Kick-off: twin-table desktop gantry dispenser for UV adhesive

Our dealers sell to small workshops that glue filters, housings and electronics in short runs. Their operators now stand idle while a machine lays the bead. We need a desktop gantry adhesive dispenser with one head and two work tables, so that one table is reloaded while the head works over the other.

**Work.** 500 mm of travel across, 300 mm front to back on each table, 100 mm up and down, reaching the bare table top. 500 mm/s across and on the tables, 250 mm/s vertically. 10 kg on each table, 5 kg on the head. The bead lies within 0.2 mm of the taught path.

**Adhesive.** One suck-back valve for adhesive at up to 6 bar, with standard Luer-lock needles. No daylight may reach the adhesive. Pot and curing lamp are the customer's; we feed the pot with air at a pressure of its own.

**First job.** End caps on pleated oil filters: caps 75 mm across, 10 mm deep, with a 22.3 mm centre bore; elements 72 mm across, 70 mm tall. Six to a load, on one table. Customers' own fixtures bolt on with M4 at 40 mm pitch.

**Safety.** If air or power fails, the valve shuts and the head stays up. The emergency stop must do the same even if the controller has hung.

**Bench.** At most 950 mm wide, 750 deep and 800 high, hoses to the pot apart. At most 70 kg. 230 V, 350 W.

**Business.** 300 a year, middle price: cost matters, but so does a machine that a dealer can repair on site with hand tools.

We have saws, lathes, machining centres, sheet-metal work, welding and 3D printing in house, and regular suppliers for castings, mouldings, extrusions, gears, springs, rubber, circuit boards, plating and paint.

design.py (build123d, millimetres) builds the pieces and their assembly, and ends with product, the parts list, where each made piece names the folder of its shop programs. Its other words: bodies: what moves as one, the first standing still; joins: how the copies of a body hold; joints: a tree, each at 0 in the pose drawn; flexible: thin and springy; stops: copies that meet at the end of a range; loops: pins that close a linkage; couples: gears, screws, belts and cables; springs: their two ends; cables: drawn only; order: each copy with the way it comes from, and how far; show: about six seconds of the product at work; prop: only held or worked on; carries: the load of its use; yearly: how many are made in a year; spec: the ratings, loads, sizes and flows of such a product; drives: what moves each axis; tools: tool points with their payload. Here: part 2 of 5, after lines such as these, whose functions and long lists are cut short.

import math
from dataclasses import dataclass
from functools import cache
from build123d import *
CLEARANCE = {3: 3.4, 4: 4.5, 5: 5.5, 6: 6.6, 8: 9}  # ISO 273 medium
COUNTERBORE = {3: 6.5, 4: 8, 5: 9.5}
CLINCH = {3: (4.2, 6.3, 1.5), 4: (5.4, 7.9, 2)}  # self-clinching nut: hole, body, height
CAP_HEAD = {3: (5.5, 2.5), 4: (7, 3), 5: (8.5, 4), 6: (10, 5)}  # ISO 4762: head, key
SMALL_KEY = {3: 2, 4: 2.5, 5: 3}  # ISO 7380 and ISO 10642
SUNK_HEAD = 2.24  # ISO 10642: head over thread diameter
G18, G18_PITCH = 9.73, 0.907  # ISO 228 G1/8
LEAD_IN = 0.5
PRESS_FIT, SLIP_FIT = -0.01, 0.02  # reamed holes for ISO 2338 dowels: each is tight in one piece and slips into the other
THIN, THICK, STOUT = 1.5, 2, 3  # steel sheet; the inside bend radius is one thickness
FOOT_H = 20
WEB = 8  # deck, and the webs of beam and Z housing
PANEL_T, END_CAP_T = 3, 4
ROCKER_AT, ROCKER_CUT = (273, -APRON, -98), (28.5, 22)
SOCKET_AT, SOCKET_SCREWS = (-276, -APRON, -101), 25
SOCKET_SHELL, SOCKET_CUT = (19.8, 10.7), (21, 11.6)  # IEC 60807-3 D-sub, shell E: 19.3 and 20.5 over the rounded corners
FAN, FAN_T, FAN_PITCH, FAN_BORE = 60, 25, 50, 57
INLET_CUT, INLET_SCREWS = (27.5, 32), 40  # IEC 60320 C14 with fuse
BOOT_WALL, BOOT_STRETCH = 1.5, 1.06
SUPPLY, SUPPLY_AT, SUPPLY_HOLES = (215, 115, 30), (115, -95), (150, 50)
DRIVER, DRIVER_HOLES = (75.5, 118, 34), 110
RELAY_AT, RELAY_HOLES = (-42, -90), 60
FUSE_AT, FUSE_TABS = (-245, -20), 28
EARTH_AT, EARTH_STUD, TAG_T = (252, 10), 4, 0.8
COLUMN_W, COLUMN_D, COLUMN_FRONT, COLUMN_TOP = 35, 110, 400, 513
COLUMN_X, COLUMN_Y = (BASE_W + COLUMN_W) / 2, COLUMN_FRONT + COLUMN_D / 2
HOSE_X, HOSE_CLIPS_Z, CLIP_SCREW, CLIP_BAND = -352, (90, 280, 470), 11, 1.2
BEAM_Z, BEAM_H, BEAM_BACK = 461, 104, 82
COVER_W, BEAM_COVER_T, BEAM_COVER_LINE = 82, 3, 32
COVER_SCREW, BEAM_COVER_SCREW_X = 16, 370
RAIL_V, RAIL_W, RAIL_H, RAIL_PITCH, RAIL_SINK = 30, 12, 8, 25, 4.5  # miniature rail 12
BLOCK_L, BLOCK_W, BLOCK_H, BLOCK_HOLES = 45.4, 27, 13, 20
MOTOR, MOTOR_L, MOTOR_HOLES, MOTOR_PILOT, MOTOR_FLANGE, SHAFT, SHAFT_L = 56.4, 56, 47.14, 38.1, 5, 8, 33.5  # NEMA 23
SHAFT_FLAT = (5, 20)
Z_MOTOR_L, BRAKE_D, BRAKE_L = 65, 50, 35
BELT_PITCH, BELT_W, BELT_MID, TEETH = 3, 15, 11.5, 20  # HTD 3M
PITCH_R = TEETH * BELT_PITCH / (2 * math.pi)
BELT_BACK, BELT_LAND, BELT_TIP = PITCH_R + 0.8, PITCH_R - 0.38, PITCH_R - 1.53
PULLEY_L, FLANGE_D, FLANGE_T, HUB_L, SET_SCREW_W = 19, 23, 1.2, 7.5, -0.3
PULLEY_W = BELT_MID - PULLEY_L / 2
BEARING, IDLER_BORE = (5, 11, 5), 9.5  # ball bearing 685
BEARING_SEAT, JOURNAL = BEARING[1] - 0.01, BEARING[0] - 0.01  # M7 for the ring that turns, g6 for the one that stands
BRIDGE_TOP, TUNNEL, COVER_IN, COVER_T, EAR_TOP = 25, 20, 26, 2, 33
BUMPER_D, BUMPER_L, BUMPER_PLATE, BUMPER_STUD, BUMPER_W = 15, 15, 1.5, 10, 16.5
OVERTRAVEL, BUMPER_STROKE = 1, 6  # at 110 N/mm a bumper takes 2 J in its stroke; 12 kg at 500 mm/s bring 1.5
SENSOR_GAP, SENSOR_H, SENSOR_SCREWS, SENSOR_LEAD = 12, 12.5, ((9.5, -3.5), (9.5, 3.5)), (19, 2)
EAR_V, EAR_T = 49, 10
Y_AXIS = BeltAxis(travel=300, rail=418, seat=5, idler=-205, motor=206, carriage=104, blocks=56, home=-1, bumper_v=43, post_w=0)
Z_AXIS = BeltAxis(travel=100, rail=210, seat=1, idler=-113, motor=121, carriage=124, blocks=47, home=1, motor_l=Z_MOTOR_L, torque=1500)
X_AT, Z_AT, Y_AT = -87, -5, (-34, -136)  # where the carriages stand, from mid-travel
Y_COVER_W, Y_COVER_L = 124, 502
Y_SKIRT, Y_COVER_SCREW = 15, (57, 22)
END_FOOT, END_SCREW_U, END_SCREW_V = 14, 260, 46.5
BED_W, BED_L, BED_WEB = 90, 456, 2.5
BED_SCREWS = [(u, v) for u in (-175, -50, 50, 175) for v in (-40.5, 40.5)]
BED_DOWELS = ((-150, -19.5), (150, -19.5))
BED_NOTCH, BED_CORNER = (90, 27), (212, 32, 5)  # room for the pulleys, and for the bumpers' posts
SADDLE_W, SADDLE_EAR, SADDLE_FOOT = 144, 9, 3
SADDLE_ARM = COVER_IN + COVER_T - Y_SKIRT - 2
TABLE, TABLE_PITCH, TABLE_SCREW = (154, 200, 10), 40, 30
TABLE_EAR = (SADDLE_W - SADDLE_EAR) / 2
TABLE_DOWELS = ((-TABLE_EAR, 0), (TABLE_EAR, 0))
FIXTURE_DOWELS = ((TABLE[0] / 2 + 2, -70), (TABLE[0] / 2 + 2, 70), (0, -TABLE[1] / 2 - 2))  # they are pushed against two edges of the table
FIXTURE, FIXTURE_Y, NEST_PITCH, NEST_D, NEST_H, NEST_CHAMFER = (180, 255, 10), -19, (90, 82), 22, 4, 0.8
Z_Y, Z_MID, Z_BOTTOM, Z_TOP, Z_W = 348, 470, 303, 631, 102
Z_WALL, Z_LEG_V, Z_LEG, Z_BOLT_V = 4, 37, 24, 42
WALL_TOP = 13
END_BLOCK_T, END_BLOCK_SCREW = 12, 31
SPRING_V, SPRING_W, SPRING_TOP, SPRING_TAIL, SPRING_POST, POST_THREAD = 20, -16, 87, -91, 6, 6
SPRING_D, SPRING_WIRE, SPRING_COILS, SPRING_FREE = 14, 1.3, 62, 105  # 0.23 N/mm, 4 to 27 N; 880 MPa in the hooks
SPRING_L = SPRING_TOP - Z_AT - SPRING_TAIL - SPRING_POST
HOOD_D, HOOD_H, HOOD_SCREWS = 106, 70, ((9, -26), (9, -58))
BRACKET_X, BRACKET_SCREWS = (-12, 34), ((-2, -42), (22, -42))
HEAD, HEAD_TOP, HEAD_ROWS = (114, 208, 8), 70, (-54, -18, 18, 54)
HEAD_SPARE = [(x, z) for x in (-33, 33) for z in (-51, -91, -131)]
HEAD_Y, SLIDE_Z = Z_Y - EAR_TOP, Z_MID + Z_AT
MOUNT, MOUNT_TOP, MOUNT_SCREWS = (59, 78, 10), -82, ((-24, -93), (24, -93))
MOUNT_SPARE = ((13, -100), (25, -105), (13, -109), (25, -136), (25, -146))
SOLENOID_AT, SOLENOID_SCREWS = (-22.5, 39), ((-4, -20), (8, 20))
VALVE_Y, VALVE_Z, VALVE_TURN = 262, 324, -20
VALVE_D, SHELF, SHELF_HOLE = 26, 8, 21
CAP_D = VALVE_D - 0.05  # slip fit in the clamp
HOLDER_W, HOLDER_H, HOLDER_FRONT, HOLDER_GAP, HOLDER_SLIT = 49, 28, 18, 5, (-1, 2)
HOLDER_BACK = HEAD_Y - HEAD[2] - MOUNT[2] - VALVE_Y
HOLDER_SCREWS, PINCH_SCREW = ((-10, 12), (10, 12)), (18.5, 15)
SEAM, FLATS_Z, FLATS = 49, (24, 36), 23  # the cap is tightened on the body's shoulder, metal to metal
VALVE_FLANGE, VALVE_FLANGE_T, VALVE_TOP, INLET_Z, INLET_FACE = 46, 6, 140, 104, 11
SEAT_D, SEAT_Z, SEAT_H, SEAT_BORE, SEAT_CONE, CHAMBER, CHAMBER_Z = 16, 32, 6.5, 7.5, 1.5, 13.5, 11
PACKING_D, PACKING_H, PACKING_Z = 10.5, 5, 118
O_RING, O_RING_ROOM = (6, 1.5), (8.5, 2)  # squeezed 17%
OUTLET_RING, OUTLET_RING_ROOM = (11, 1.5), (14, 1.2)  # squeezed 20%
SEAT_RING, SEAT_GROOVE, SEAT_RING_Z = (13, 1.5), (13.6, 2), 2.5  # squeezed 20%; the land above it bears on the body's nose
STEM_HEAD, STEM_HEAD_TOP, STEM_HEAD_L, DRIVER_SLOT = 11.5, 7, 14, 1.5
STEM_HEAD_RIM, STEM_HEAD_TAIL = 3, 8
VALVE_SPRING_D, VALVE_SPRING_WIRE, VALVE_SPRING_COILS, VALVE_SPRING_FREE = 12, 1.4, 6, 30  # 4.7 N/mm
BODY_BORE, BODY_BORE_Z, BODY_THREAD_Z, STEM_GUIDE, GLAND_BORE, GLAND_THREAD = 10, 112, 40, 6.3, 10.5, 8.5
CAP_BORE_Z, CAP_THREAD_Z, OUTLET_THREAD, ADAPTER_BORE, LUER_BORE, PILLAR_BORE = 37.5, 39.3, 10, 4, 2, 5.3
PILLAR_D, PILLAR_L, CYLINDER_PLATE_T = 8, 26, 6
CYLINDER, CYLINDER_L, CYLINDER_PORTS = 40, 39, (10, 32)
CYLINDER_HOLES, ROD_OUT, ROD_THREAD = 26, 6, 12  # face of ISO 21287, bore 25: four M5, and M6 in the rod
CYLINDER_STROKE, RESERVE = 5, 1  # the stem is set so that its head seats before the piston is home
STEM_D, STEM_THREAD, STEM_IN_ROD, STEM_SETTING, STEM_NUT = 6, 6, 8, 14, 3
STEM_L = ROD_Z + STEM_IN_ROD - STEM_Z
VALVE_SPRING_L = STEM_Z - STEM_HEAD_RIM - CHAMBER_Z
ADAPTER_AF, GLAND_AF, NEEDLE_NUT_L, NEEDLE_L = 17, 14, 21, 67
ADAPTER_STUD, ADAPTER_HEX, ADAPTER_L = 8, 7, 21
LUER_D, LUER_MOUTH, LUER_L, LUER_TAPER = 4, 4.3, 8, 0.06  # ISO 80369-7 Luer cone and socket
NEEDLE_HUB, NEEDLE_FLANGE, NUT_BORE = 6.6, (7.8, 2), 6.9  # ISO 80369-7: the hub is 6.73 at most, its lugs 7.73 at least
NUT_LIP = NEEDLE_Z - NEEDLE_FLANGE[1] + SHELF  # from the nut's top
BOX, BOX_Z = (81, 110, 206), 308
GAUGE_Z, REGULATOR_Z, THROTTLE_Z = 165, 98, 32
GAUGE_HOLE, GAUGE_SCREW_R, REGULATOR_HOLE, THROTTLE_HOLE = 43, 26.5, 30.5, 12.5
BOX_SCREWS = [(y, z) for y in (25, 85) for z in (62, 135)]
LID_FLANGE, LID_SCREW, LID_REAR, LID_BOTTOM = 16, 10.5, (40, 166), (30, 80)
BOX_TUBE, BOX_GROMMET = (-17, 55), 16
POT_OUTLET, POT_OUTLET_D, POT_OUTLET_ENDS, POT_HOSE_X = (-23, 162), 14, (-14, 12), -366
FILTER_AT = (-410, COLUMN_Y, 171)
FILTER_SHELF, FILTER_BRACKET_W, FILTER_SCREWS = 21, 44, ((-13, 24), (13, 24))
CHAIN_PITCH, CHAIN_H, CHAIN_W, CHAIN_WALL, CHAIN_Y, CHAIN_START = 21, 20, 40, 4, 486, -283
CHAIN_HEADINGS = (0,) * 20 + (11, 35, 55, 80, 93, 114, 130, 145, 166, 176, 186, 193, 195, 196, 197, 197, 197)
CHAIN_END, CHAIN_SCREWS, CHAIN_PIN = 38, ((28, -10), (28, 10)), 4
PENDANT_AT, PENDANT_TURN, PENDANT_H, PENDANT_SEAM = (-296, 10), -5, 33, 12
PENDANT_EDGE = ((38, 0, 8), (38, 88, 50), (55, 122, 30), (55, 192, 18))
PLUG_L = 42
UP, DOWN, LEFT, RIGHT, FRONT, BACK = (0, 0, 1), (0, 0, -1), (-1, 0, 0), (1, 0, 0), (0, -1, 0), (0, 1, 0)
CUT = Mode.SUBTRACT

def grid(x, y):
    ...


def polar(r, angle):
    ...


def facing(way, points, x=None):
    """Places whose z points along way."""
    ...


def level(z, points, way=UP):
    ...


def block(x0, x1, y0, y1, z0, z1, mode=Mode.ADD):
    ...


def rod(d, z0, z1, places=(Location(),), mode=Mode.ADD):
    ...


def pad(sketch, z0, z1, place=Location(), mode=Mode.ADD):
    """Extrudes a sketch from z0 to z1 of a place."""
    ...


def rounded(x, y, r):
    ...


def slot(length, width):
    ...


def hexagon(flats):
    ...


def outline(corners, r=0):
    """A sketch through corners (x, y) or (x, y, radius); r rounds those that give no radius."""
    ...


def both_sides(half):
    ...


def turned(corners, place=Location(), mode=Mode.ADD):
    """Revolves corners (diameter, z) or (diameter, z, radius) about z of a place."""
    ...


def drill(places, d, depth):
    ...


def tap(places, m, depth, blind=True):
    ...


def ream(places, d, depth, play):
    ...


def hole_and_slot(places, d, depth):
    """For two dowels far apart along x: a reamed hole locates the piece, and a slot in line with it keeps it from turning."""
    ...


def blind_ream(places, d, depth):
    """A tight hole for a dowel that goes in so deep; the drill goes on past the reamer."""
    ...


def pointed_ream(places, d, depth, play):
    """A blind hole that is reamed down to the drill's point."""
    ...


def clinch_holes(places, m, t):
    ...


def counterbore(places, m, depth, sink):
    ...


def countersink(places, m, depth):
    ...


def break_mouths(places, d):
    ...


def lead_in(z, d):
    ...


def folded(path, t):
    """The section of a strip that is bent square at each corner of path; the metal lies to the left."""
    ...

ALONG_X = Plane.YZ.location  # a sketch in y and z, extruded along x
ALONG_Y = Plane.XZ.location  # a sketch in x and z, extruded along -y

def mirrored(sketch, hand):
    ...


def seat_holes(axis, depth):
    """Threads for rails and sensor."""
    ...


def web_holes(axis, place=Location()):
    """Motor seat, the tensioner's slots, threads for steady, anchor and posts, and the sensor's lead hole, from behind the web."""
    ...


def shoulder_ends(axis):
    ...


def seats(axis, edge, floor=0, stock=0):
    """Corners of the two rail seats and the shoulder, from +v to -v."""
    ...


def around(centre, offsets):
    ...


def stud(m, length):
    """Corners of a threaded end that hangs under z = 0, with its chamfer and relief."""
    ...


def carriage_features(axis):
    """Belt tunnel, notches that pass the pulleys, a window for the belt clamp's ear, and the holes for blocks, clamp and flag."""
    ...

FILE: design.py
# ======== Y units

def make_y_saddle():
    ear, drop = SADDLE_W / 2, BED_W / 2 + 1
    with BuildPart() as saddle:
        section = [(drop, Y_AXIS.seat + BLOCK_H), (drop, SADDLE_FOOT), (ear, SADDLE_FOOT), (ear, EAR_TOP), (ear - SADDLE_EAR, EAR_TOP),
                   (ear - SADDLE_EAR, SADDLE_ARM), (drop + 6, SADDLE_ARM), (drop + 6, BRIDGE_TOP)]
        pad(outline(both_sides(section)), -Y_AXIS.carriage / 2, Y_AXIS.carriage / 2, ALONG_X)
        carriage_features(Y_AXIS)
        tap(level(EAR_TOP, grid(2 * TABLE_SCREW, 2 * TABLE_EAR)), 4, 12)
        blind_ream(level(EAR_TOP, [(y, x) for x, y in TABLE_DOWELS]), 4, 7)
    return saddle.part


def bed_section(stock=0):
    return outline([(-BED_W / 2, 0), (BED_W / 2, 0), *seats(Y_AXIS, BED_W / 2, BED_WEB, stock)], 0.4)


def make_y_bed():
    with BuildPart() as bed:
        pad(bed_section(), -BED_L / 2, BED_L / 2, ALONG_X)
        for end in (-1, 1):
            pad(slot(*BED_NOTCH), 0, BED_WEB, Pos(end * BED_L / 2, 0), CUT)
            pad(mirrored(outline([BED_CORNER, (BED_L, BED_CORNER[1]), (BED_L, BED_W), (BED_CORNER[0], BED_W)]), end), 0, Y_AXIS.seat, mode=CUT)
        seat_holes(Y_AXIS, Y_AXIS.seat)
        drill(level(Y_AXIS.seat, BED_SCREWS), CLEARANCE[4], Y_AXIS.seat)
        hole_and_slot(level(Y_AXIS.seat, BED_DOWELS), 4, Y_AXIS.seat)
    return bed.part


def y_cover_section():
    half, top = Y_COVER_W / 2, COVER_IN + COVER_T
    v, w = Y_COVER_SCREW
    return outline(both_sides([(half, top, 1), (half, top - Y_SKIRT), (half - COVER_T, top - Y_SKIRT), (half - COVER_T, w - 3.5), (v - 3.5, w - 3.5, 3),
                               (v - 3.5, COVER_IN)]), 0.5)


def make_y_cover():
    v, w = Y_COVER_SCREW
    with BuildPart() as cover:
        pad(y_cover_section(), -Y_COVER_L / 2, Y_COVER_L / 2, ALONG_X)
        for end in (-1, 1):
            tap(facing((end, 0, 0), [(end * Y_COVER_L / 2, side * v, w) for side in (-1, 1)]), 3, 8)
    return cover.part


def make_y_end_plate():
    v, w = Y_COVER_SCREW
    with BuildPart() as plate:
        pad(folded([(0, COVER_IN + COVER_T), (0, 0), (END_FOOT, 0)], THIN), -Y_COVER_W / 2, Y_COVER_W / 2, ALONG_Y)
        drill(facing(RIGHT, [(THIN, side * v, w) for side in (-1, 1)]), CLEARANCE[3], THIN)
        drill(level(THIN, [(END_SCREW_U - Y_COVER_L / 2, side * END_SCREW_V) for side in (-1, 1)]), CLEARANCE[4], THIN)
    return plate.part


def make_table():
    with BuildPart() as table:
        pad(rounded(*TABLE[:2], 5), -TABLE[2], 0)
        tap(list(GridLocations(TABLE_PITCH, TABLE_PITCH, 4, 5)), 4, TABLE[2], blind=False)
        countersink(level(0, grid(2 * TABLE_EAR, 2 * TABLE_SCREW) + grid(2 * TABLE_SCREW, 2 * TABLE_EAR)), 4, TABLE[2])  # it mounts lengthwise or across
        pointed_ream(level(-TABLE[2], TABLE_DOWELS, DOWN), 4, 6, SLIP_FIT)
    return table.part


def fixture_screws():
    return grid(3 * TABLE_PITCH, 4 * TABLE_PITCH)


def nests(rows=(-1, 0, 1)):
    return [(side * NEST_PITCH[0] / 2, FIXTURE_Y + row * NEST_PITCH[1]) for row in rows for side in (-1, 1)]


def make_fixture():
    top = FIXTURE[2]
    with BuildPart() as fixture:
        pad(rounded(*FIXTURE[:2], 16), 0, top, Pos(0, FIXTURE_Y))
        rod(NEST_D, 0, NEST_H, level(top, nests()))
        chamfer(fixture.edges().group_by(Axis.Z)[-1], NEST_CHAMFER)
        counterbore(level(top, fixture_screws() + grid(TABLE_PITCH, 4 * TABLE_PITCH)), 4, top, 5)
        pointed_ream(level(0, FIXTURE_DOWELS, DOWN), 4, 7, PRESS_FIT)
    return fixture.part


# ======== Z unit

def z_section(stock=0):
    half, inner = Z_W / 2, Z_W / 2 - Z_WALL
    legs = both_sides([(-inner, WALL_TOP), (-half, WALL_TOP, 2), (-half, -Z_LEG), (-Z_LEG_V, -Z_LEG), (-Z_LEG_V, -WEB)])
    return outline([*legs, (inner, 0), (inner - 10, 0), *seats(Z_AXIS, inner - 10, stock=stock), (10 - inner, 0), (-inner, 0)], 0.4)


def z_bolts():
    return [(BEAM_Z - Z_MID + u, v) for u, v in grid(2 * EAR_V, 2 * Z_BOLT_V)]


def z_dowels():
    return [(BEAM_Z - Z_MID + side * EAR_V, 0) for side in (-1, 1)]


def z_ends():
    return Z_BOTTOM - Z_MID + END_BLOCK_T / 2, Z_TOP - Z_MID - END_BLOCK_T / 2


def make_z_housing():
    with BuildPart() as housing:
        pad(z_section(), Z_BOTTOM - Z_MID, Z_TOP - Z_MID, ALONG_X)
        seat_holes(Z_AXIS, WEB + Z_AXIS.seat)
        web_holes(Z_AXIS)
        shoulder_ends(Z_AXIS)
        counterbore(level(0, z_bolts()), 5, Z_LEG, 5)
        ream(level(0, z_dowels()), 5, WEB, SLIP_FIT)
        counterbore(level(0, [(SPRING_TOP, SPRING_V)]), 3, WEB, 3)
        drill(level(Z_AXIS.seat, [(SPRING_TOP, SPRING_V)]), COUNTERBORE[3], Z_AXIS.seat)
        pad(slot(Z_AXIS.travel + 2 * (OVERTRAVEL + BUMPER_STROKE) + SPRING_POST + 2, SPRING_POST + 1.4), -WEB, Z_AXIS.seat, Pos(SPRING_TAIL, SPRING_V), CUT)
        drill(level(Z_AXIS.seat, [(u, side * END_BLOCK_SCREW) for u in z_ends() for side in (-1, 1)]), CLEARANCE[4], WEB + Z_AXIS.seat)
        for side in (-1, 1):
            countersink(facing((0, side, 0), [(Z_TOP - Z_MID + z, side * Z_W / 2, -WEB - y) for y, z in HOOD_SCREWS]), 3, Z_W / 2 - Z_LEG_V)
    return housing.part


def make_z_end_block():
    half = Z_W / 2 - Z_WALL - 0.5
    with BuildPart() as end:
        pad(outline(both_sides([(25, 3.5), (25, Z_AXIS.seat), (half, Z_AXIS.seat), (half, WALL_TOP), (COVER_W / 2, WALL_TOP), (COVER_W / 2, COVER_IN)])),
            -END_BLOCK_T / 2, END_BLOCK_T / 2, ALONG_X)
        tap(level(Z_AXIS.seat, [(0, -END_BLOCK_SCREW), (0, END_BLOCK_SCREW)], DOWN), 4, 9)
        tap(level(COVER_IN, [(0, -COVER_SCREW), (0, COVER_SCREW)]), 4, 8)
    return end.part


def z_cover_screws():
    return [(u, side * COVER_SCREW) for u in z_ends() for side in (-1, 1)]


def make_z_cover():
    with BuildPart() as cover:
        pad(rounded(Z_TOP - Z_BOTTOM, COVER_W, 1), 0, COVER_T, Pos(sum(z_ends()) / 2, 0))
        drill(level(COVER_T, z_cover_screws()), CLEARANCE[4], COVER_T)
    return cover.part


def spring_post_profile(reach):
    return [(0, -reach - 3), (SPRING_POST - 1, -reach - 3), (SPRING_POST, -reach - 2.5), (SPRING_POST, -reach - 1), (4, -reach - 1), (4, 1 - reach),
            (SPRING_POST, 1 - reach), (SPRING_POST, 0), (0, 0)]


UPPER_POST, LOWER_POST = -WEB - SPRING_W, Z_AXIS.seat + BLOCK_H - SPRING_W


def make_spring_post(reach):
    with BuildPart() as post:
        turned(spring_post_profile(reach))
        tap([Location()], 3, POST_THREAD)
    return post.part


def make_z_spring():
    with BuildPart() as spring:
        rod(SPRING_D, 0, SPRING_L)
        rod(SPRING_D - 2 * SPRING_WIRE, 0, SPRING_L, mode=CUT)
    return spring.part


def make_motor_hood():
    half = Z_LEG_V
    with BuildPart() as hood:
        pad(folded(both_sides([(half, -HOOD_H), (half, 0)]), THICK), 3 * THICK - HOOD_D, -1, ALONG_Y)
        pad(folded([(HOOD_D, -HOOD_H), (HOOD_D, 0), (1, 0)], THICK), 2 * THICK - half, half - 2 * THICK, ALONG_X)
        for side in (-1, 1):
            clinch_holes(facing((side, 0, 0), [(side * half, y, z) for y, z in HOOD_SCREWS]), 3, THICK)
        clinch_holes(level(0, around(SOLENOID_AT, SOLENOID_SCREWS)), 3, THICK)
        clinch_holes(facing(BACK, [(x, HOOD_D, z) for x, z in BRACKET_SCREWS]), 4, THICK)
    return hood.part


def chain_pins(headings=CHAIN_HEADINGS):
    pins = [(CHAIN_START, COLUMN_TOP + CHAIN_H / 2)]
    for heading in headings:
        pins += around(pins[-1], [polar(CHAIN_PITCH, heading)])
    return pins


CHAIN_SHELF = round(chain_pins()[-1][1] - CHAIN_H / 2, 1)
CHAIN_TIP = round(chain_pins()[-1][0], 1)


def make_chain_bracket():
    shelf = CHAIN_SHELF - Z_TOP
    y = CHAIN_Y - Z_Y - WEB - HOOD_D
    with BuildPart() as bracket:
        pad(folded([(y + CHAIN_W / 2, shelf), (0, shelf), (0, BRACKET_SCREWS[0][1] - 8)], THICK), *BRACKET_X, ALONG_X)
        drill(facing(BACK, [(x, THICK, z) for x, z in BRACKET_SCREWS]), CLEARANCE[4], THICK)
        clinch_holes(level(shelf, [(CHAIN_TIP - X_AT - u, y + v) for u, v in CHAIN_SCREWS]), 4, THICK)
    return bracket.part


def make_head_plate():
    width, height, t = HEAD
    with BuildPart() as plate:
        pad(rounded(width, height, 4), 0, t, Pos(0, HEAD_TOP - height / 2))
        screws = level(t, [(x, y) for x in (-EAR_V, EAR_V) for y in HEAD_ROWS])
        counterbore(screws, 4, t, 4.5)
        break_mouths(screws, COUNTERBORE[4])
        tap(level(t, [*HEAD_SPARE, *MOUNT_SCREWS]), 4, t, blind=False)
    return plate.part


def holder_screws():
    return [(x, VALVE_Z + z - SLIDE_Z) for x, z in HOLDER_SCREWS]


def make_valve_bracket():
    width, height, t = MOUNT
    with BuildPart() as bracket:
        pad(rounded(width, height, 3), 0, t, Pos(0, MOUNT_TOP - height / 2))
        counterbore(level(t, MOUNT_SCREWS), 4, t, 4.5)
        drill(level(t, MOUNT_SPARE), CLEARANCE[3], t)
        countersink(level(0, holder_screws(), DOWN), 4, t)
    return bracket.part


def make_valve_clamp():
    half, (x, z) = HOLDER_W / 2, PINCH_SCREW
    with BuildPart() as clamp:
        pad(outline(both_sides([(half, -HOLDER_FRONT, 2), (half, HOLDER_BACK)])), -SHELF, HOLDER_H)
        rod(VALVE_D, 0, HOLDER_H, mode=CUT)
        lead_in(HOLDER_H, VALVE_D)
        rod(SHELF_HOLE, -SHELF, 0, mode=CUT)
        block(-half, half, -HOLDER_FRONT, HOLDER_SLIT[1], 0, HOLDER_GAP, CUT)
        block(0, half, *HOLDER_SLIT, 0, HOLDER_H, CUT)
        counterbore(facing(FRONT, [(x, -HOLDER_FRONT, z)]), 4, HOLDER_FRONT, 4.5)
        tap(facing(FRONT, [(x, HOLDER_SLIT[1], z)]), 4, 11)
        tap(facing(BACK, [(x, HOLDER_BACK, z) for x, z in HOLDER_SCREWS]), 4, 12)
    return clamp.part


# ======== Dispensing valve

def valve_body_profile():
    nose, flange = SEAT_Z + SEAT_H, VALVE_TOP - VALVE_FLANGE_T  # spigot M20 x 1
    return [(0, nose), (17.9, nose), (18.5, nose + 0.3), (18.5, BODY_THREAD_Z), (20, BODY_THREAD_Z + 0.75), (20, SEAM - 2), (18.5, SEAM - 2), (18.5, SEAM), (VALVE_D - 0.6, SEAM),
            (VALVE_D, SEAM + 0.3),
            (VALVE_D, flange), (VALVE_FLANGE - 1, flange), (VALVE_FLANGE, flange + 0.5), (VALVE_FLANGE, VALVE_TOP - 0.5), (VALVE_FLANGE - 1, VALVE_TOP), (0, VALVE_TOP)]


def pillars():
    return [(end * CYLINDER_HOLES / 2, end * CYLINDER_HOLES / 2) for end in (-1, 1)]


def make_valve_body():
    inlet = facing(RIGHT, [(INLET_FACE, 0, INLET_Z)])
    with BuildPart() as body:
        turned(valve_body_profile())
        rod(BODY_BORE, SEAT_Z, BODY_BORE_Z, mode=CUT)
        rod(OUTLET_RING_ROOM[0], SEAT_Z, SEAT_Z + SEAT_H + OUTLET_RING_ROOM[1], mode=CUT)  # an O-ring seals the nose on the seat
        rod(STEM_GUIDE, SEAT_Z, VALVE_TOP, mode=CUT)
        rod(PACKING_D, PACKING_Z, VALVE_TOP, mode=CUT)
        mouth = VALVE_TOP - GLAND_BORE
        turned([(0, VALVE_TOP), (11, VALVE_TOP), (11, mouth), (PACKING_D, mouth - LEAD_IN), (0, mouth - LEAD_IN)], mode=CUT)
        rod(12, VALVE_TOP - GLAND_THREAD, VALVE_TOP, mode=CUT)  # M12 x 1 for the gland nut
        drill(level(VALVE_TOP, pillars()), PILLAR_BORE, VALVE_FLANGE_T)
        rod(16, 0, 3, inlet, CUT)
        drill(inlet, G18, INLET_FACE)  # G1/8
    return body.part


def valve_cap_profile():
    return [(0, 0), (CAP_D - 1, 0), (CAP_D, 0.5), (CAP_D, SEAM - 0.3), (CAP_D - 0.6, SEAM), (0, SEAM)]


def make_valve_cap():
    with BuildPart() as cap:
        turned(valve_cap_profile())
        rod(20, CAP_THREAD_Z, SEAM, mode=CUT)  # M20 x 1
        rod(19, CAP_BORE_Z, SEAM, mode=CUT)
        rod(SEAT_D, SEAT_Z, SEAM, mode=CUT)
        lead_in(CAP_BORE_Z, SEAT_D)
        rod(CHAMBER, CHAMBER_Z, SEAM, mode=CUT)
        rod(9, 0, SEAM, mode=CUT)
        rod(10, 0, OUTLET_THREAD, mode=CUT)  # M10 x 1
        rod(OUTLET_RING_ROOM[0], 0, OUTLET_RING_ROOM[1], mode=CUT)
        for side in (-1, 1):
            block(-VALVE_D, VALVE_D, side * FLATS / 2, side * VALVE_D, *FLATS_Z, CUT)
    return cap.part


def valve_seat_profile():
    root, low, high = SEAT_GROOVE[0], SEAT_RING_Z - SEAT_GROOVE[1] / 2, SEAT_RING_Z + SEAT_GROOVE[1] / 2
    return [(SEAT_D, 0), (SEAT_D, low), (root, low), (root, high), (SEAT_D, high), (SEAT_D, SEAT_H)]


def make_valve_seat():
    with BuildPart() as seat:
        turned([(SEAT_BORE + 2 * SEAT_CONE, 0), *valve_seat_profile(), (SEAT_BORE, SEAT_H), (SEAT_BORE, SEAT_CONE)])
    return seat.part


def make_valve_spring():
    with BuildPart() as spring:
        rod(VALVE_SPRING_D, 0, VALVE_SPRING_L)
        rod(VALVE_SPRING_D - 2 * VALVE_SPRING_WIRE, 0, VALVE_SPRING_L, mode=CUT)
    return spring.part


def stem_profile():
    return [*stud(4, STEM_THREAD), (STEM_D - 1, 0), (STEM_D, 1.5), (STEM_D, STEM_L - 0.75), (STEM_D - 1.5, STEM_L), (0, STEM_L)]  # the cone leads it into the O-rings


def make_valve_stem():
    with BuildPart() as stem:
        turned(stem_profile())
    return stem.part


def stem_head_profile():
    return [(0, -STEM_HEAD_L), (STEM_HEAD_TAIL - 1, -STEM_HEAD_L), (STEM_HEAD_TAIL, LEAD_IN - STEM_HEAD_L), (STEM_HEAD_TAIL, -STEM_HEAD_RIM),
            (STEM_HEAD, -STEM_HEAD_RIM), (STEM_HEAD, (STEM_HEAD_TOP - STEM_HEAD) / 2), (STEM_HEAD_TOP, 0), (0, 0)]


def make_stem_head():
    with BuildPart() as head:
        turned(stem_head_profile())
        tap([Location()], 4, STEM_THREAD + 1.5)
        block(-5, 5, -DRIVER_SLOT / 2, DRIVER_SLOT / 2, -STEM_HEAD_L, DRIVER_SLOT - STEM_HEAD_L, CUT)
    return head.part


def make_packing_housing():
    room, depth = O_RING_ROOM
    with BuildPart() as housing:
        rod(PACKING_D, 0, PACKING_H)
        rod(STEM_D + 0.1, 0, PACKING_H, mode=CUT)
        rod(room, PACKING_H - depth, PACKING_H, mode=CUT)
    return housing.part


def gland_profile():
    return [(0, 0), (10.5, 0), (12, 0.75), (12, 6), (10.5, 6), (10.5, 8)]  # M12 x 1


def make_gland_nut():
    with BuildPart() as nut:
        turned([*gland_profile(), (0, 8)])
        pad(hexagon(GLAND_AF), 8, 16)
        rod(STEM_GUIDE, 0, 16, mode=CUT)
    return nut.part


def make_valve_pillar():
    with BuildPart() as pillar:
        rod(PILLAR_D, 0, PILLAR_L)
        rod(PILLAR_BORE, 0, PILLAR_L, mode=CUT)
    return pillar.part


def make_cylinder_plate():
    with BuildPart() as plate:
        pad(rounded(CYLINDER, CYLINDER, 2), 0, CYLINDER_PLATE_T)
        drill(level(0, [(0, 0)], DOWN), 12, CYLINDER_PLATE_T)
        drill(level(0, pillars(), DOWN), CLEARANCE[5], CYLINDER_PLATE_T)
        countersink(level(0, [(x, -y) for x, y in pillars()], DOWN), 5, CYLINDER_PLATE_T)
    return plate.part


def adapter_thread():
    return [(8.5, 0), (8.5, 2), (10, 2), (10, ADAPTER_STUD - 0.75), (8.5, ADAPTER_STUD), (0, ADAPTER_STUD)]  # M10 x 1


def adapter_nose():
    neck = -ADAPTER_HEX - 2  # M12 x 1 for the needle nut
    return [(0, -ADAPTER_L - LUER_L), (LUER_D, -ADAPTER_L - LUER_L), (LUER_D + LUER_TAPER * LUER_L, -ADAPTER_L),
            (10.5, -ADAPTER_L), (12, 0.75 - ADAPTER_L), (12, neck), (10.5, neck), (10.5, -ADAPTER_HEX)]


def make_needle_adapter():
    with BuildPart() as adapter:
        pad(hexagon(ADAPTER_AF), -ADAPTER_HEX, 0)
        turned([(0, 0), *adapter_thread()])
        turned([*adapter_nose(), (0, -ADAPTER_HEX)])
        rod(ADAPTER_BORE, ADAPTER_BORE - ADAPTER_L, ADAPTER_STUD, mode=CUT)
        rod(LUER_BORE, -ADAPTER_L - LUER_L, 0, mode=CUT)
    return adapter.part


def make_needle_nut():
    """Its lip draws the needle's lugs on to the Luer cone."""
    with BuildPart() as nut:
        pad(hexagon(ADAPTER_AF), -NEEDLE_NUT_L, 0)
        rod(NUT_BORE, -NEEDLE_NUT_L, 0, mode=CUT)
        rod(11, NUT_LIP, 0, mode=CUT)
        rod(12, NUT_LIP + 2, 0, mode=CUT)  # M12 x 1
    return nut.part


# ======== Air box; its pieces count from the lower front corner on the column

def box_front(z, x=0):
    return facing(FRONT, [(x - BOX[0] / 2, 0, z)])[0]


def gauge_screws():
    return [box_front(GAUGE_Z) * Pos(*polar(GAUGE_SCREW_R, a)) for a in (90, 210, 330)]


def pot_outlet():
    return facing(BACK, [(POT_OUTLET[0], BOX[1], POT_OUTLET[1])])[0]


def lid_screws():
    x = LID_SCREW - BOX[0]
    return facing(BACK, [(x, BOX[1], z) for z in LID_REAR]), level(0, [(x, y) for y in LID_BOTTOM], DOWN)


def make_air_box():
    width, depth, height = BOX[0] - THIN, *BOX[1:]
    bend = 2 * THIN + 0.5
    with BuildPart() as box:
        pad(folded([(-width, 0), (0, 0), (0, depth), (-width, depth)], THIN), bend, height - bend)
        pad(folded([(-width, 0), (0, 0), (0, height), (-width, height)], THIN), bend - depth, -bend, ALONG_Y)
        for y in (0, depth - THIN):  # front and rear reach over the edges of top and bottom
            block(-width, -bend - 1, y, y + THIN, 0, height)
        for z in (0, height - THIN):
            block(-width, -bend - 1, THIN + 0.5, depth - THIN - 0.5, z, z + THIN)
            drill(level(z + THIN, [BOX_TUBE]), BOX_GROMMET, THIN)
        for z, d in ((GAUGE_Z, GAUGE_HOLE), (REGULATOR_Z, REGULATOR_HOLE), (THROTTLE_Z, THROTTLE_HOLE)):
            drill([box_front(z)], d, THIN)
        clinch_holes(gauge_screws(), 3, THIN)
        drill([pot_outlet()], POT_OUTLET_D + 0.3, THIN)
        drill(facing(RIGHT, [(0, y, z) for y, z in BOX_SCREWS]), CLEARANCE[4], THIN)
        for screws in lid_screws():
            drill(screws, CLEARANCE[3], THIN)
    return box.part


def make_air_box_lid():
    width, depth, height = BOX
    with BuildPart() as lid:
        block(-width, THIN - width, 0, depth, 0, height)
        block(-width, 0, depth - 4 * THIN, depth, 18, height - 18, CUT)
        block(-width, 0, 18, depth - 18, 0, 4 * THIN, CUT)
        pad(folded([(LID_FLANGE - width, depth - THIN), (-width, depth - THIN), (-width, depth - 20)], THIN), 20, height - 20)
        pad(folded([(-width, 20), (-width, THIN), (LID_FLANGE - width, THIN)], THIN), 20 - depth, -20, ALONG_Y)
        for screws in lid_screws():
            clinch_holes(screws, 3, 2 * THIN)
    return lid.part

FILTER_REACH = -FILTER_AT[0] - COLUMN_X - COLUMN_W / 2


def make_filter_bracket():
    with BuildPart() as bracket:
        pad(folded([(-FILTER_REACH - 20, 0), (0, 0), (0, FILTER_SCREWS[0][1] + 7)], STOUT), -FILTER_BRACKET_W / 2, FILTER_BRACKET_W / 2, ALONG_Y)
        drill(level(STOUT, [(-FILTER_REACH, 0)]), REGULATOR_HOLE, STOUT)
        drill(facing(RIGHT, [(0, y, z) for y, z in FILTER_SCREWS]), CLEARANCE[4], STOUT)
    return bracket.part


# ======== Bought parts

def shank(m, length):
    return [(0, -length), (0.77 * m, -length), (m, 0.12 * m - length)]


def make_cap_screw(m, length):
    head, key = CAP_HEAD[m]
    with BuildPart() as screw:
        turned([*shank(m, length), (m, 0), (head, 0), (head, 0.9 * m), (0.9 * head, m), (0, m)])
        pad(hexagon(key), 0.45 * m, m, mode=CUT)
    return screw.part


def make_button_screw(m, length):
    with BuildPart() as screw:
        turned([*shank(m, length), (m, 0), (1.9 * m, 0), (1.9 * m, 0.08 * m), (1.5 * m, 0.4 * m, 0.7 * m), (0.85 * m, 0.55 * m), (0, 0.55 * m)])
        pad(hexagon(SMALL_KEY[m]), 0.2 * m, m, mode=CUT)
    return screw.part


def make_sunk_screw(m, length):
    with BuildPart() as screw:
        turned([*shank(m, length), (m, (1 - SUNK_HEAD) * m / 2), (SUNK_HEAD * m, 0), (0, 0)])
        pad(hexagon(SMALL_KEY[m]), -0.44 * m, 0, mode=CUT)
    return screw.part


def make_set_screw(m, length):
    with BuildPart() as screw:
        turned([*shank(m, length), (m, 0), (0, 0)])
        pad(hexagon(m / 2), -m / 2, 0, mode=CUT)
    return screw.part


def make_draw_screw():
    with BuildPart() as screw:
        turned([*shank(4, 20), (4, 0), (0, 0)])
        pad(hexagon(7), 0, 2.8)
    return screw.part


def make_dowel(d, length):
    with BuildPart() as dowel:
        rod(d, 0, length)
        chamfer(dowel.edges().filter_by(GeomType.CIRCLE), d / 10)
    return dowel.part


def make_nut(d, flats, height):
    with BuildPart() as nut:
        pad(hexagon(flats), 0, height)
        rod(d, 0, height, mode=CUT)
    return nut.part


def make_ring(bore, outside, height):
    with BuildPart() as ring:
        rod(outside, 0, height)
        rod(bore, 0, height, mode=CUT)
    return ring.part


def make_ring_nut(bore, outside, height):
    with BuildPart() as nut:
        add(make_ring(bore, outside, height))
        rod(1.6, 0, height, list(PolarLocations(outside / 2, 12)), CUT)
    return nut.part


def make_standoff(length, flats, stud_l):
    with BuildPart() as standoff:
        pad(hexagon(flats), 0, length)
        rod(3, -stud_l, 0)
        rod(3, max(length - 6, 0.8), length, mode=CUT)
    return standoff.part


def make_lock_nut():
    with BuildPart() as nut:
        pad(hexagon(7), 0, 3.2)
        turned([(0, 3.2), (6.6, 3.2), (6.6, 5, 0.5), (0, 5)])
        rod(4, 0, 5, mode=CUT)
    return nut.part


def make_clinch_nut(m):
    hole, body, height = CLINCH[m]
    with BuildPart() as nut:
        turned([(m, -0.9), (hole, -0.9), (hole, 0), (body, 0), (body, height), (m, height)])
    return nut.part


def make_earth_stud():
    with BuildPart() as earth:
        turned([(0, 0), (EARTH_STUD, 0), (EARTH_STUD, 9.5), (EARTH_STUD - 0.9, 10), (0, 10)])
    return earth.part


def make_hose_clip():
    hose = facing(BACK, [(0, 0, 3 + CLIP_BAND)])
    with BuildPart() as clip:
        rod(6 + 2 * CLIP_BAND, -5, 5, hose)
        pad(outline([(0, -5), (CLIP_SCREW + 5, -5, 4), (CLIP_SCREW + 5, 5, 4), (0, 5)]), 0, 2 * CLIP_BAND)
        rod(6, -5, 5, hose, CUT)
        drill(level(2 * CLIP_BAND, [(CLIP_SCREW, 0)]), 4.4, 2 * CLIP_BAND)
    return clip.part


def make_e_clip():
    with BuildPart() as clip:
        add(make_ring(3.2, 7, 0.6))
        block(0, 4, -1.35, 1.35, 0, 0.6, CUT)
    return clip.part


def make_o_ring(bore, cord):
    with BuildPart() as ring:
        Torus((bore + cord) / 2, cord / 2)
    return ring.part


def make_grommet(hole, bore, wall=THIN):
    with BuildPart() as grommet:
        turned([(bore, 2), (hole + 4, 2, 1), (hole + 4, 0), (hole, 0), (hole, -wall), (hole + 2.5, -wall), (hole + 2.5, -wall - 2, 1), (bore, -wall - 2)])
    return grommet.part


def rail_section(play=0):
    half = RAIL_W / 2 + play
    return outline(both_sides([(half, -play), (half, 3.6), (half - 1, 4.6), (half - 1, 5.4), (half, 6.4), (half, RAIL_H + play)]))


def make_rail(axis):
    holes = level(RAIL_H, [(u, 0) for u, v, _ in axis.rail_screws() if v > 0])
    with BuildPart() as rail:
        pad(rail_section(), -axis.rail / 2, axis.rail / 2, ALONG_X)
        drill(holes, 3.5, RAIL_H)
        drill(holes, 6, RAIL_SINK)
    return rail.part


@cache
def make_guide_block():
    with BuildPart() as guide:
        block(-16.2, 16.2, -BLOCK_W / 2, BLOCK_W / 2, 3, BLOCK_H)
        block(-BLOCK_L / 2, BLOCK_L / 2, 0.4 - BLOCK_W / 2, BLOCK_W / 2 - 0.4, 3, BLOCK_H - 0.5)  # end caps with wipers
        pad(rail_section(0.05), -BLOCK_L, BLOCK_L, ALONG_X, CUT)
        drill(level(BLOCK_H, grid(BLOCK_HOLES, BLOCK_HOLES)), 3, 3.5)
    return guide.part


def motor_section(relieved):
    half, corner = MOTOR / 2, MOTOR_HOLES / 2 - 4.8
    quarter = [(half, corner), (corner, corner, 4.7), (corner, half)] if relieved else [(half, half - 4), (half - 4, half)]
    return outline(both_sides([*[(c[0], -c[1], *c[2:]) for c in reversed(quarter)], *quarter]))


def make_motor(length):
    with BuildPart() as motor:
        pad(motor_section(False), -MOTOR_FLANGE, 0)
        pad(motor_section(True), -length, -MOTOR_FLANGE)
        turned([(0, 0), (MOTOR_PILOT, 0), (MOTOR_PILOT, 1.6 - LEAD_IN), (MOTOR_PILOT - 2 * LEAD_IN, 1.6), (0, 1.6)])
        rod(SHAFT + 0.1, 6 - MOTOR_L, 2, mode=CUT)
        drill(level(0, grid(MOTOR_HOLES, MOTOR_HOLES)), 5.1, MOTOR_FLANGE)
        block(-8, 8, -MOTOR / 2 - 2, -MOTOR / 2, 3 - length, 11 - length)  # keyed socket for the lead
    return motor.part


def make_brake_motor():
    middle = -Z_MOTOR_L - BRAKE_L / 2
    with BuildPart() as motor:
        add(make_motor(Z_MOTOR_L))
        rod(BRAKE_D, -Z_MOTOR_L - BRAKE_L, -Z_MOTOR_L)
        block(-4, 4, -BRAKE_D / 2 - 2, 2 - BRAKE_D / 2, middle - 3, middle + 3)  # keyed socket for the brake's lead
    return motor.part


def make_motor_shaft():
    with BuildPart() as shaft:
        rod(SHAFT, 6.1 - MOTOR_L, SHAFT_L)
        chamfer(shaft.edges().group_by(Axis.Z)[-1], 0.4)
        block(SHAFT / 2 - 0.5, SHAFT, -SHAFT, SHAFT, *SHAFT_FLAT, CUT)
    return shaft.part


def set_screw_places():
    return [*facing(RIGHT, [(SHAFT / 2 + 4.5, 0, SET_SCREW_W)]), *facing(BACK, [(0, SHAFT / 2 + 5, SET_SCREW_W)])]


def toothed_rim():
    rod(2 * BELT_LAND, PULLEY_W, PULLEY_W + PULLEY_L)
    with PolarLocations(BELT_LAND, TEETH, 180 / TEETH), Locations((0, 0, BELT_MID)):
        Box(2.5, 1.9, PULLEY_L, mode=CUT)
    for w in (PULLEY_W, PULLEY_W + PULLEY_L - FLANGE_T):
        rod(FLANGE_D, w, w + FLANGE_T)


def make_idler():
    seat, width = BEARING_SEAT, BEARING[2]
    with BuildPart() as idler:
        toothed_rim()
        turned([(0, 0), (seat + 0.6, 0), (seat, 0.3), (seat, width), (IDLER_BORE, width), (IDLER_BORE, PULLEY_L - width), (seat, PULLEY_L - width),
                (seat, PULLEY_L - 0.3), (seat + 0.6, PULLEY_L), (0, PULLEY_L)], Pos(0, 0, PULLEY_W), CUT)
    return idler.part


def make_pulley():
    with BuildPart() as pulley:
        toothed_rim()
        rod(18, PULLEY_W - HUB_L, PULLEY_W)
        rod(SHAFT, -WEB, COVER_IN, mode=CUT)
        rod(3, -6, 2, set_screw_places(), CUT)
    return pulley.part


def make_belt(axis):
    """The belt from the idler at the origin round the motor's pulley."""
    span, arc = axis.motor - axis.idler, math.pi * PITCH_R

    def point(s, r):
        turn, s = divmod(s, span + arc)
        x, y = (s, r) if s < span else around((span, 0), [polar(r, 90 - math.degrees((s - span) / PITCH_R))])[0]
        return (span - x, -y) if turn else (x, y)

    tooth = ((-0.95, BELT_LAND), (-0.35, BELT_TIP), (0.35, BELT_TIP), (0.95, BELT_LAND))
    teeth = [point((k + 0.5) * BELT_PITCH + s, r) for k in range(axis.belt() // BELT_PITCH) for s, r in tooth]
    back = (Pos(span / 2, 0) * slot(span + 2 * BELT_BACK, 2 * BELT_BACK)).face().outer_wire()
    with BuildPart() as belt:
        extrude(Pos(0, 0, -BELT_W / 2) * Face(back, [Wire.make_polygon(teeth)]), amount=BELT_W, dir=UP, clean=False)
    return belt.part


def make_bumper():
    with BuildPart() as bumper:
        rod(BUMPER_D, BUMPER_PLATE, BUMPER_L - BUMPER_PLATE)
    return bumper.part


def make_bumper_stud():
    with BuildPart() as plate:
        turned([*shank(4, BUMPER_STUD), (4, 0), (BUMPER_D, 0), (BUMPER_D, BUMPER_PLATE), (0, BUMPER_PLATE)])
    return plate.part


def make_bumper_face():
    with BuildPart() as plate:
        rod(BUMPER_D, BUMPER_L - BUMPER_PLATE, BUMPER_L)
    return plate.part


def make_sensor():
    with BuildPart() as sensor:
        block(-3.5, 13, -6.8, 6.8, 0, 3)
        block(-3.5, 3.5, -6.8, 6.8, 0, SENSOR_H)
        block(-3.5, 3.5, -2.5, 2.5, 5, SENSOR_H, CUT)
        block(13, SENSOR_LEAD[0] + 2.5, SENSOR_LEAD[1] - 2.5, SENSOR_LEAD[1] + 2.5, 0, 3)  # the lead leaves downward
        drill(level(3, SENSOR_SCREWS), 3.3, 3)
    return sensor.part


def make_foot():
    with BuildPart() as foot:
        turned([(0, -FOOT_H), (42, -FOOT_H, 3), (50, 0), (48, 0), (48, -2), (0, -2)])
    return foot.part


def make_foot_stud():
    with BuildPart() as plate:
        turned([(0, -2), (48, -2), (48, 0), (8, 0), (8, 22.2), (6.4, 23), (0, 23)])
    return plate.part


def make_button_body():
    with BuildPart() as body:
        turned([(0, -30), (17, -30), (17, -16), (19, -16), (19, 0), (22, 0), (22, 1), (19, 2), (14.7, 2), (14.7, -3), (0, -3)])
        for x in (-4.75, 0, 4.75):
            block(x - 0.25, x + 0.25, -1.4, 1.4, -37, -30)
    return body.part


def make_button():
    with BuildPart() as button:
        turned([(0, -0.5), (14.5, -0.5), (14.5, 2.3, 0.3), (0, 2.3)])
        turned([(10.5, 2), (12.5, 2), (12.5, 2.3), (10.5, 2.3)], mode=CUT)  # ring in the face
    return button.part


def make_stop_body():
    with BuildPart() as body:
        turned([(0, -28), (14, -28), (14, -9.5), (16, -9.5), (16, 0), (20, 0), (20, 5, 1.2), (13.2, 5), (13.2, -4), (0, -4)])
        for x, y in grid(6, 8):
            block(x - 1.4, x + 1.4, y - 0.25, y + 0.25, -34, -28)
    return body.part


def make_stop_head():
    with BuildPart() as head:
        turned([(0, 0), (13, 0), (13, 11), (30, 11, 1.5), (30, 23, 4), (0, 24)])
    return head.part


def make_rocker_body():
    with BuildPart() as body:
        pad(rounded(31, 25, 1), 0, 2.2)
        pad(rounded(ROCKER_CUT[0] - 0.3, ROCKER_CUT[1] - 0.3, 0.5), -17, 0)
        block(-11.2, 11.2, -8.7, 8.7, -4, 2.2, CUT)
        for side in (-1, 1):  # spring catches behind the panel
            x = side * ROCKER_CUT[0] / 2
            pad(outline([(x - side * 0.5, -PANEL_T - 0.05), (x + side * 0.6, -PANEL_T - 0.05), (x - side * 0.5, -10)]), -3, 3, ALONG_Y)
        for x, y in around((5, 0), grid(10, 11)):
            block(x - 0.4, x + 0.4, y - 3.15, y + 3.15, -26, -17)
    return body.part


def make_rocker():
    with BuildPart() as rocker:
        pad(outline([(-11.1, -4), (11.1, -4), (11.1, 6, 0.5), (0, 3.6, 20), (-11.1, 3, 0.5)]), -8.6, 8.6, ALONG_Y)
    return rocker.part


def d_shell(width, height):
    return outline(both_sides([(width / 2 - 1.4, -height / 2), (width / 2, height / 2)]), 2)


def socket_screws():
    return [Pos(side * SOCKET_SCREWS / 2, 0) for side in (-1, 1)]


def make_socket():
    with BuildPart() as socket:
        pad(rounded(31, 12.5, 1), 0, 1)
        pad(d_shell(17, 8), 0, 7)
        pad(d_shell(*SOCKET_SHELL), -9, 0)
        rod(3.1, 0, 1, socket_screws(), CUT)
    return socket.part


def make_plug():
    with BuildPart() as plug:
        pad(rounded(34, 16, 2.5), 0, 12)
        with BuildSketch(Plane.XY.offset(12)):
            RectangleRounded(17, 16, 3)
        with BuildSketch(Plane.XY.offset(30)):
            RectangleRounded(13, 13, 5)
        loft()
        turned([(0, 30), (11, 30), (8, PLUG_L), (0, PLUG_L)])
        pad(d_shell(18.6, 9.4), -4.8, 0)
        pad(d_shell(17.1, 8.1), -4.8, 1.2, mode=CUT)
        rod(3.3, 0, 12, socket_screws(), CUT)
    return plug.part


def make_thumbscrew():
    with BuildPart() as screw:
        turned([*shank(3, 15.5), (3, 0), (6.5, 0), (6.5, 18, 1), (0, 18)])
        rod(1, 5, 18, list(PolarLocations(3.4, 8)), CUT)
    return screw.part


def pendant_socket():
    return facing(FRONT, [(0, 0, PENDANT_SEAM + 2.5)])[0]


def pendant_shell():
    with BuildPart() as shell:
        pad(outline(both_sides(PENDANT_EDGE)), 0, PENDANT_H)
        fillet(shell.edges().group_by(Axis.Z)[-1], 7)
        fillet(shell.edges().group_by(Axis.Z)[0], 6)
        pad(d_shell(18.8, 9.6), -5, 0, pendant_socket(), CUT)
        drill([pendant_socket() * p for p in socket_screws()], 3, 5)
    return shell.part


def make_pendant_top():
    with BuildPart() as top:
        add(pendant_shell())
        split(bisect_by=Plane.XY.offset(PENDANT_SEAM))
        pad(rounded(72, 52, 2), PENDANT_H - 3, PENDANT_H, Pos(0, 144), CUT)
        pad(rounded(61, 100, 3), PENDANT_H - 1, PENDANT_H, Pos(0, 60), CUT)
        block(-31, 31, 7.2, 8, PENDANT_H - 0.6, PENDANT_H, CUT)  # seam under the keys
    return top.part


def make_pendant_bottom():
    with BuildPart() as bottom:
        add(pendant_shell())
        split(bisect_by=Plane.XY.offset(PENDANT_SEAM), keep=Keep.BOTTOM)
    return bottom.part


def make_pendant_screen():
    with BuildPart() as screen:
        pad(rounded(72, 52, 2), PENDANT_H - 3, PENDANT_H - 1.5, Pos(0, 144))
    return screen.part


def make_pendant_keypad():
    with BuildPart() as keypad:
        pad(rounded(61, 100, 3), PENDANT_H - 1, PENDANT_H - 0.2, Pos(0, 60))
        with BuildSketch(Plane.XY.offset(PENDANT_H - 0.2)):
            with Locations((0, 60)), GridLocations(14.5, 12, 4, 8):
                RectangleRounded(11.5, 8.5, 1.5)
        extrude(amount=0.9)
    return keypad.part


def make_inlet():
    with BuildPart() as inlet:
        pad(outline(both_sides([(15, -18, 2), (25.8, 0, 5), (15, 18, 2)])), 0, 3)
        pad(rounded(INLET_CUT[0] - 0.4, INLET_CUT[1] - 0.4, 2.3), -24, 0)
        pad(outline(both_sides([(12.3, -3.3), (12.3, 8.3), (7.3, 13.3)])), -13.5, 3, mode=CUT)
        for x, y in ((-7, 3), (7, 3), (0, 7)):
            block(x - 1, x + 1, y - 2, y + 2, -14, 1.5)
            block(x - 0.4, x + 0.4, y - 2.4, y + 2.4, -32, -24)
        block(-12, 12, -14, -6, 2, 3, CUT)  # fuse drawer
        countersink(level(3, [(-INLET_SCREWS / 2, 0), (INLET_SCREWS / 2, 0)]), 3, 3)
    return inlet.part


def make_boot(body, r, near, far):
    """It is stretched over a mains part and covers its tabs; the cores leave through its end."""
    with BuildPart() as boot:
        pad(rounded(*[side + 2 * BOOT_WALL for side in body], r + BOOT_WALL), -far - 1, -near)
        pad(rounded(*[round(side / BOOT_STRETCH, 1) for side in body], r), -far, -near, mode=CUT)
        pad(rounded(body[0] - 3, body[1] - 6, 2), -far - 1, -far, mode=CUT)
    return boot.part


def make_fan():
    with BuildPart() as fan:
        pad(rounded(FAN, FAN, 4), 0, FAN_T)
        rod(FAN_BORE, 0, FAN_T, mode=CUT)
        rod(31, 0, 3)
        with PolarLocations(22, 3):
            Box(16, 3, 3, align=(Align.CENTER, Align.CENTER, Align.MIN))
        drill(level(FAN_T, grid(FAN_PITCH, FAN_PITCH)), 4.3, FAN_T)
    return fan.part


def make_fan_rotor():
    with BuildPart() as rotor:
        rod(31, 3, FAN_T - 2)
        with PolarLocations(20.5, 7), Locations((0, 0, 13)):
            Box(13, 18, 1.2, rotation=(50, 0, 0))
    return rotor.part


def make_fan_guard():
    with BuildPart() as guard:
        with BuildSketch():
            for r in (28, 21.5, 15, 8.5):
                Circle(r)
                Circle(r - 1.6, mode=CUT)
            for angle in (45, 135):
                Rectangle(FAN_PITCH * math.sqrt(2), 3, rotation=angle)
            with GridLocations(FAN_PITCH, FAN_PITCH, 2, 2):
                Circle(4.2)
                Circle(2.25, mode=CUT)
        extrude(amount=1.6)
    return guard.part


def make_supply():
    length, width, height = SUPPLY
    with BuildPart() as supply:
        block(-length / 2, length / 2, -width / 2, width / 2, 0, height)
        block(length / 2 - 17, length / 2, -width / 2, width / 2, 8, height, CUT)
        block(length / 2 - 15, length / 2 - 2, -44, 44, 8, 20)
        rod(7, 17, 20, [Pos(length / 2 - 8.5, 9.5 * k) for k in range(-4, 5)], CUT)  # nine screw terminals
        rod(58, height - 2, height, [Pos(-55, 0)], CUT)
        for k in range(10):
            block(8 * k - 10, 8 * k - 7, -40, 40, height - 2, height, CUT)
        drill(level(0, grid(*SUPPLY_HOLES), DOWN), 4, 4)
    return supply.part


def make_driver():
    width, length, height = DRIVER
    with BuildPart() as driver:
        block(-width / 2, width / 2, -length / 2, length / 2, 0, 4)
        block(-width / 2, width / 2, -50, 50, 0, height)
        for y0, y1 in ((-46, -22), (8, 44)):  # plug-in terminals: signals; supply and motor
            block(width / 2, width / 2 + 10, y0, y1, 12, 24)
        drill(level(4, [(0, -DRIVER_HOLES / 2), (0, DRIVER_HOLES / 2)]), CLEARANCE[4], 4)
    return driver.part


def make_relay():
    with BuildPart() as relay:
        pad(rounded(20, RELAY_HOLES + 10, 4), 0, 2)
        block(-17, 17, -25, 25, 0, 36)
        for x, y in ((-8, -16), (8, -16), (-8, 16), (8, 16)):
            block(x - 3.15, x + 3.15, y - 0.4, y + 0.4, 36, 44)
        drill(level(2, [(0, -RELAY_HOLES / 2), (0, RELAY_HOLES / 2)]), CLEARANCE[4], 2)
    return relay.part


def make_fuse_holder():
    with BuildPart() as holder:
        pad(rounded(FUSE_TABS + 8, 22, 2), 0, 4, Pos(0, 5))
        block(-FUSE_TABS / 2, FUSE_TABS / 2, 5, 15, 0, 17)  # the cap pulls off with the fuse
        for x in (-FUSE_TABS / 2, FUSE_TABS / 2):
            block(x - 0.4, x + 0.4, -3.15, 3.15, 4, 12)
        drill(level(4, [(0, 0)]), CLEARANCE[4], 4)
    return holder.part


def make_earth_tag():
    with BuildPart() as tag:
        rod(8, 0, TAG_T)
        block(-2, 2, 0, 14, 0, TAG_T)
        block(-2, 2, 7, 14, 0, 4)
        rod(4.3, 0, TAG_T, mode=CUT)
    return tag.part


def chain_pivot(x, pins):
    """Halves the side walls round a pivot: the inner cheeks carry the pins, the outer ones the eyes."""
    half, mid = CHAIN_W / 2, (CHAIN_W - CHAIN_WALL) / 2
    sides = [*facing(FRONT, [(x, 0, 0)]), *facing(BACK, [(x, 0, 0)])]
    away = (mid - 0.05, half) if pins else (half - CHAIN_WALL, mid + 0.05)
    rod(CHAIN_H, half - CHAIN_WALL, half, sides)
    rod(CHAIN_H + 0.6, *away, sides, CUT)
    for side in (-1, 1):
        block(x - 7, x + 7, side * away[0], side * away[1], -CHAIN_H, CHAIN_H, CUT)
    if pins:
        rod(CHAIN_PIN - 0.2, mid - 1, half - 0.5, sides)
    else:
        rod(CHAIN_PIN, 0, half, sides, CUT)


def make_chain_link():
    half, inner = CHAIN_W / 2, CHAIN_W / 2 - CHAIN_WALL
    with BuildPart() as link:
        for side in (-1, 1):
            block(0, CHAIN_PITCH, side * inner, side * half, -CHAIN_H / 2, CHAIN_H / 2)
            block(5, CHAIN_PITCH - 5, -inner, inner, side * (CHAIN_H / 2 - 2), side * CHAIN_H / 2)
        chain_pivot(0, pins=False)
        chain_pivot(CHAIN_PITCH, pins=True)
    return link.part


def make_chain_end(pins):
    half, inner, floor = CHAIN_W / 2, CHAIN_W / 2 - CHAIN_WALL, -CHAIN_H / 2
    with BuildPart() as end:
        for side in (-1, 1):
            pad(outline([(0, floor), (0, -floor), (-14, -floor), (-CHAIN_END, floor + 6), (-CHAIN_END, floor)]), side * inner, side * half, ALONG_Y)
        block(-CHAIN_END, -15, -inner, inner, floor, floor + 2)
        drill(level(floor + 2, [(-u, v) for u, v in CHAIN_SCREWS]), CLEARANCE[4], 2)
        chain_pivot(0, pins)
    return end.part


def make_cylinder():
    with BuildPart() as body:
        with BuildSketch():
            RectangleRounded(CYLINDER, CYLINDER, 3)
            with PolarLocations(CYLINDER / 2, 3, 90, 270), Locations((0, -6), (0, 6)):  # sensor grooves
                Rectangle(7, 4)
        extrude(amount=CYLINDER_L)
        rod(10.1, 0, CYLINDER_L - 8, mode=CUT)
        rod(25, CYLINDER_L - 16 - CYLINDER_STROKE, CYLINDER_L - 8, mode=CUT)
        drill(level(0, grid(CYLINDER_HOLES, CYLINDER_HOLES), DOWN), 5, 10)
        drill(level(CYLINDER_L, grid(CYLINDER_HOLES, CYLINDER_HOLES)), 6.5, 4)
        drill(facing(RIGHT, [(CYLINDER / 2, 0, z) for z in CYLINDER_PORTS]), 5, 5)
    return body.part


def make_cylinder_rod():
    with BuildPart() as piston:
        rod(10, -ROD_OUT, CYLINDER_L - 8)
        rod(24.9, CYLINDER_L - 16, CYLINDER_L - 8)
        for side in (-1, 1):  # spanner flats
            block(-5, 5, side * 4.5, side * 5, -ROD_OUT, 4 - ROD_OUT, CUT)
        drill(level(-ROD_OUT, [(0, 0)], DOWN), 6, ROD_THREAD)
    return piston.part


def make_needle():
    mouth, (flange, t) = LUER_MOUTH, NEEDLE_FLANGE
    with BuildPart() as needle:
        turned([(mouth, 0), (flange, 0), (flange, -t), (NEEDLE_HUB, -t), (NEEDLE_HUB, -18), (1.8, -NEEDLE_L), (1, -NEEDLE_L), (mouth - 9 * LUER_TAPER, -9)])
    return needle.part


def make_elbow(thread, thread_l, flats, height):
    """Push-in elbow for 6 mm tube, which enters from +x."""
    tube = facing(RIGHT, [(0, 0, height)])
    with BuildPart() as elbow:
        pad(hexagon(flats), 0, 4)
        rod(thread, -thread_l, 0)
        turned([(0, 4), (12.8, 4), (12.8, height + 6.4, 4), (0, height + 6.4)])
        turned([(0, 0), (12, 0), (12, 18.5, 1), (8, 18.5), (8, 19.5), (11, 19.5), (11, 21), (0, 21)], tube[0])
        rod(6, 8, 21, tube, CUT)
    return elbow.part


def make_inlet_stud():
    with BuildPart() as inlet:
        rod(G18, -5.5, 0)
        pad(hexagon(13), 0, 11)
        rod(4.5, -5.5, 11, mode=CUT)
    return inlet.part


def make_inlet_body():
    with BuildPart() as body:
        turned([(4.5, 11), (15, 11, 1), (15, 22, 1), (13, 23), (13, 26), (16, 27, 1), (16, 42, 1), (10, 43), (10, 45), (12, 45), (12, 47), (6.2, 47), (6.2, 32),
                (4.5, 32)])
    return body.part


def make_speed_controller():
    with BuildPart() as body:
        turned([(6, -22), (12, -22), (12, -18), (15, -17), (15, 17), (12, 18), (12, 22), (6, 22)])
        pad(rounded(22, 26, 4), -7, 7, Pos(2, 0, 0) * ALONG_Y)
        turned([(0, 0), (19, 0), (19, 24, 1), (23, 24), (23, 30, 1), (12, 30), (12, 34), (0, 34)], throttle_stem())
        rod(6, -22, 22, mode=CUT)
        rod(4, 26, 34, [throttle_stem()], CUT)
    return body.part


def throttle_stem():
    return Pos(3, 0, -4) * Rot(0, 126, 0)


def make_speed_needle():
    with BuildPart() as needle:
        pad(hexagon(8), 34, 37)
        turned([(0, 28), (4, 28), (4, 43), (9, 43), (9, 47, 0.5), (0, 47)])
    return needle.part


def solenoid_ports():
    """Outlets A and B; exhaust, supply, exhaust."""
    return facing(RIGHT, [(17.5, y, 11) for y in (-9, 9)], UP), facing(LEFT, [(-17.5, y, 11) for y in (-18, 0, 18)], DOWN)


def make_solenoid_valve():
    with BuildPart() as valve:
        pad(rounded(35, 22, 2), -33, 45, Pos(0, 0, 11) * ALONG_Y)
        for ports in solenoid_ports():
            drill(ports, G18, 7)
        drill(level(22, SOLENOID_SCREWS), 3.3, 22)
    return valve.part
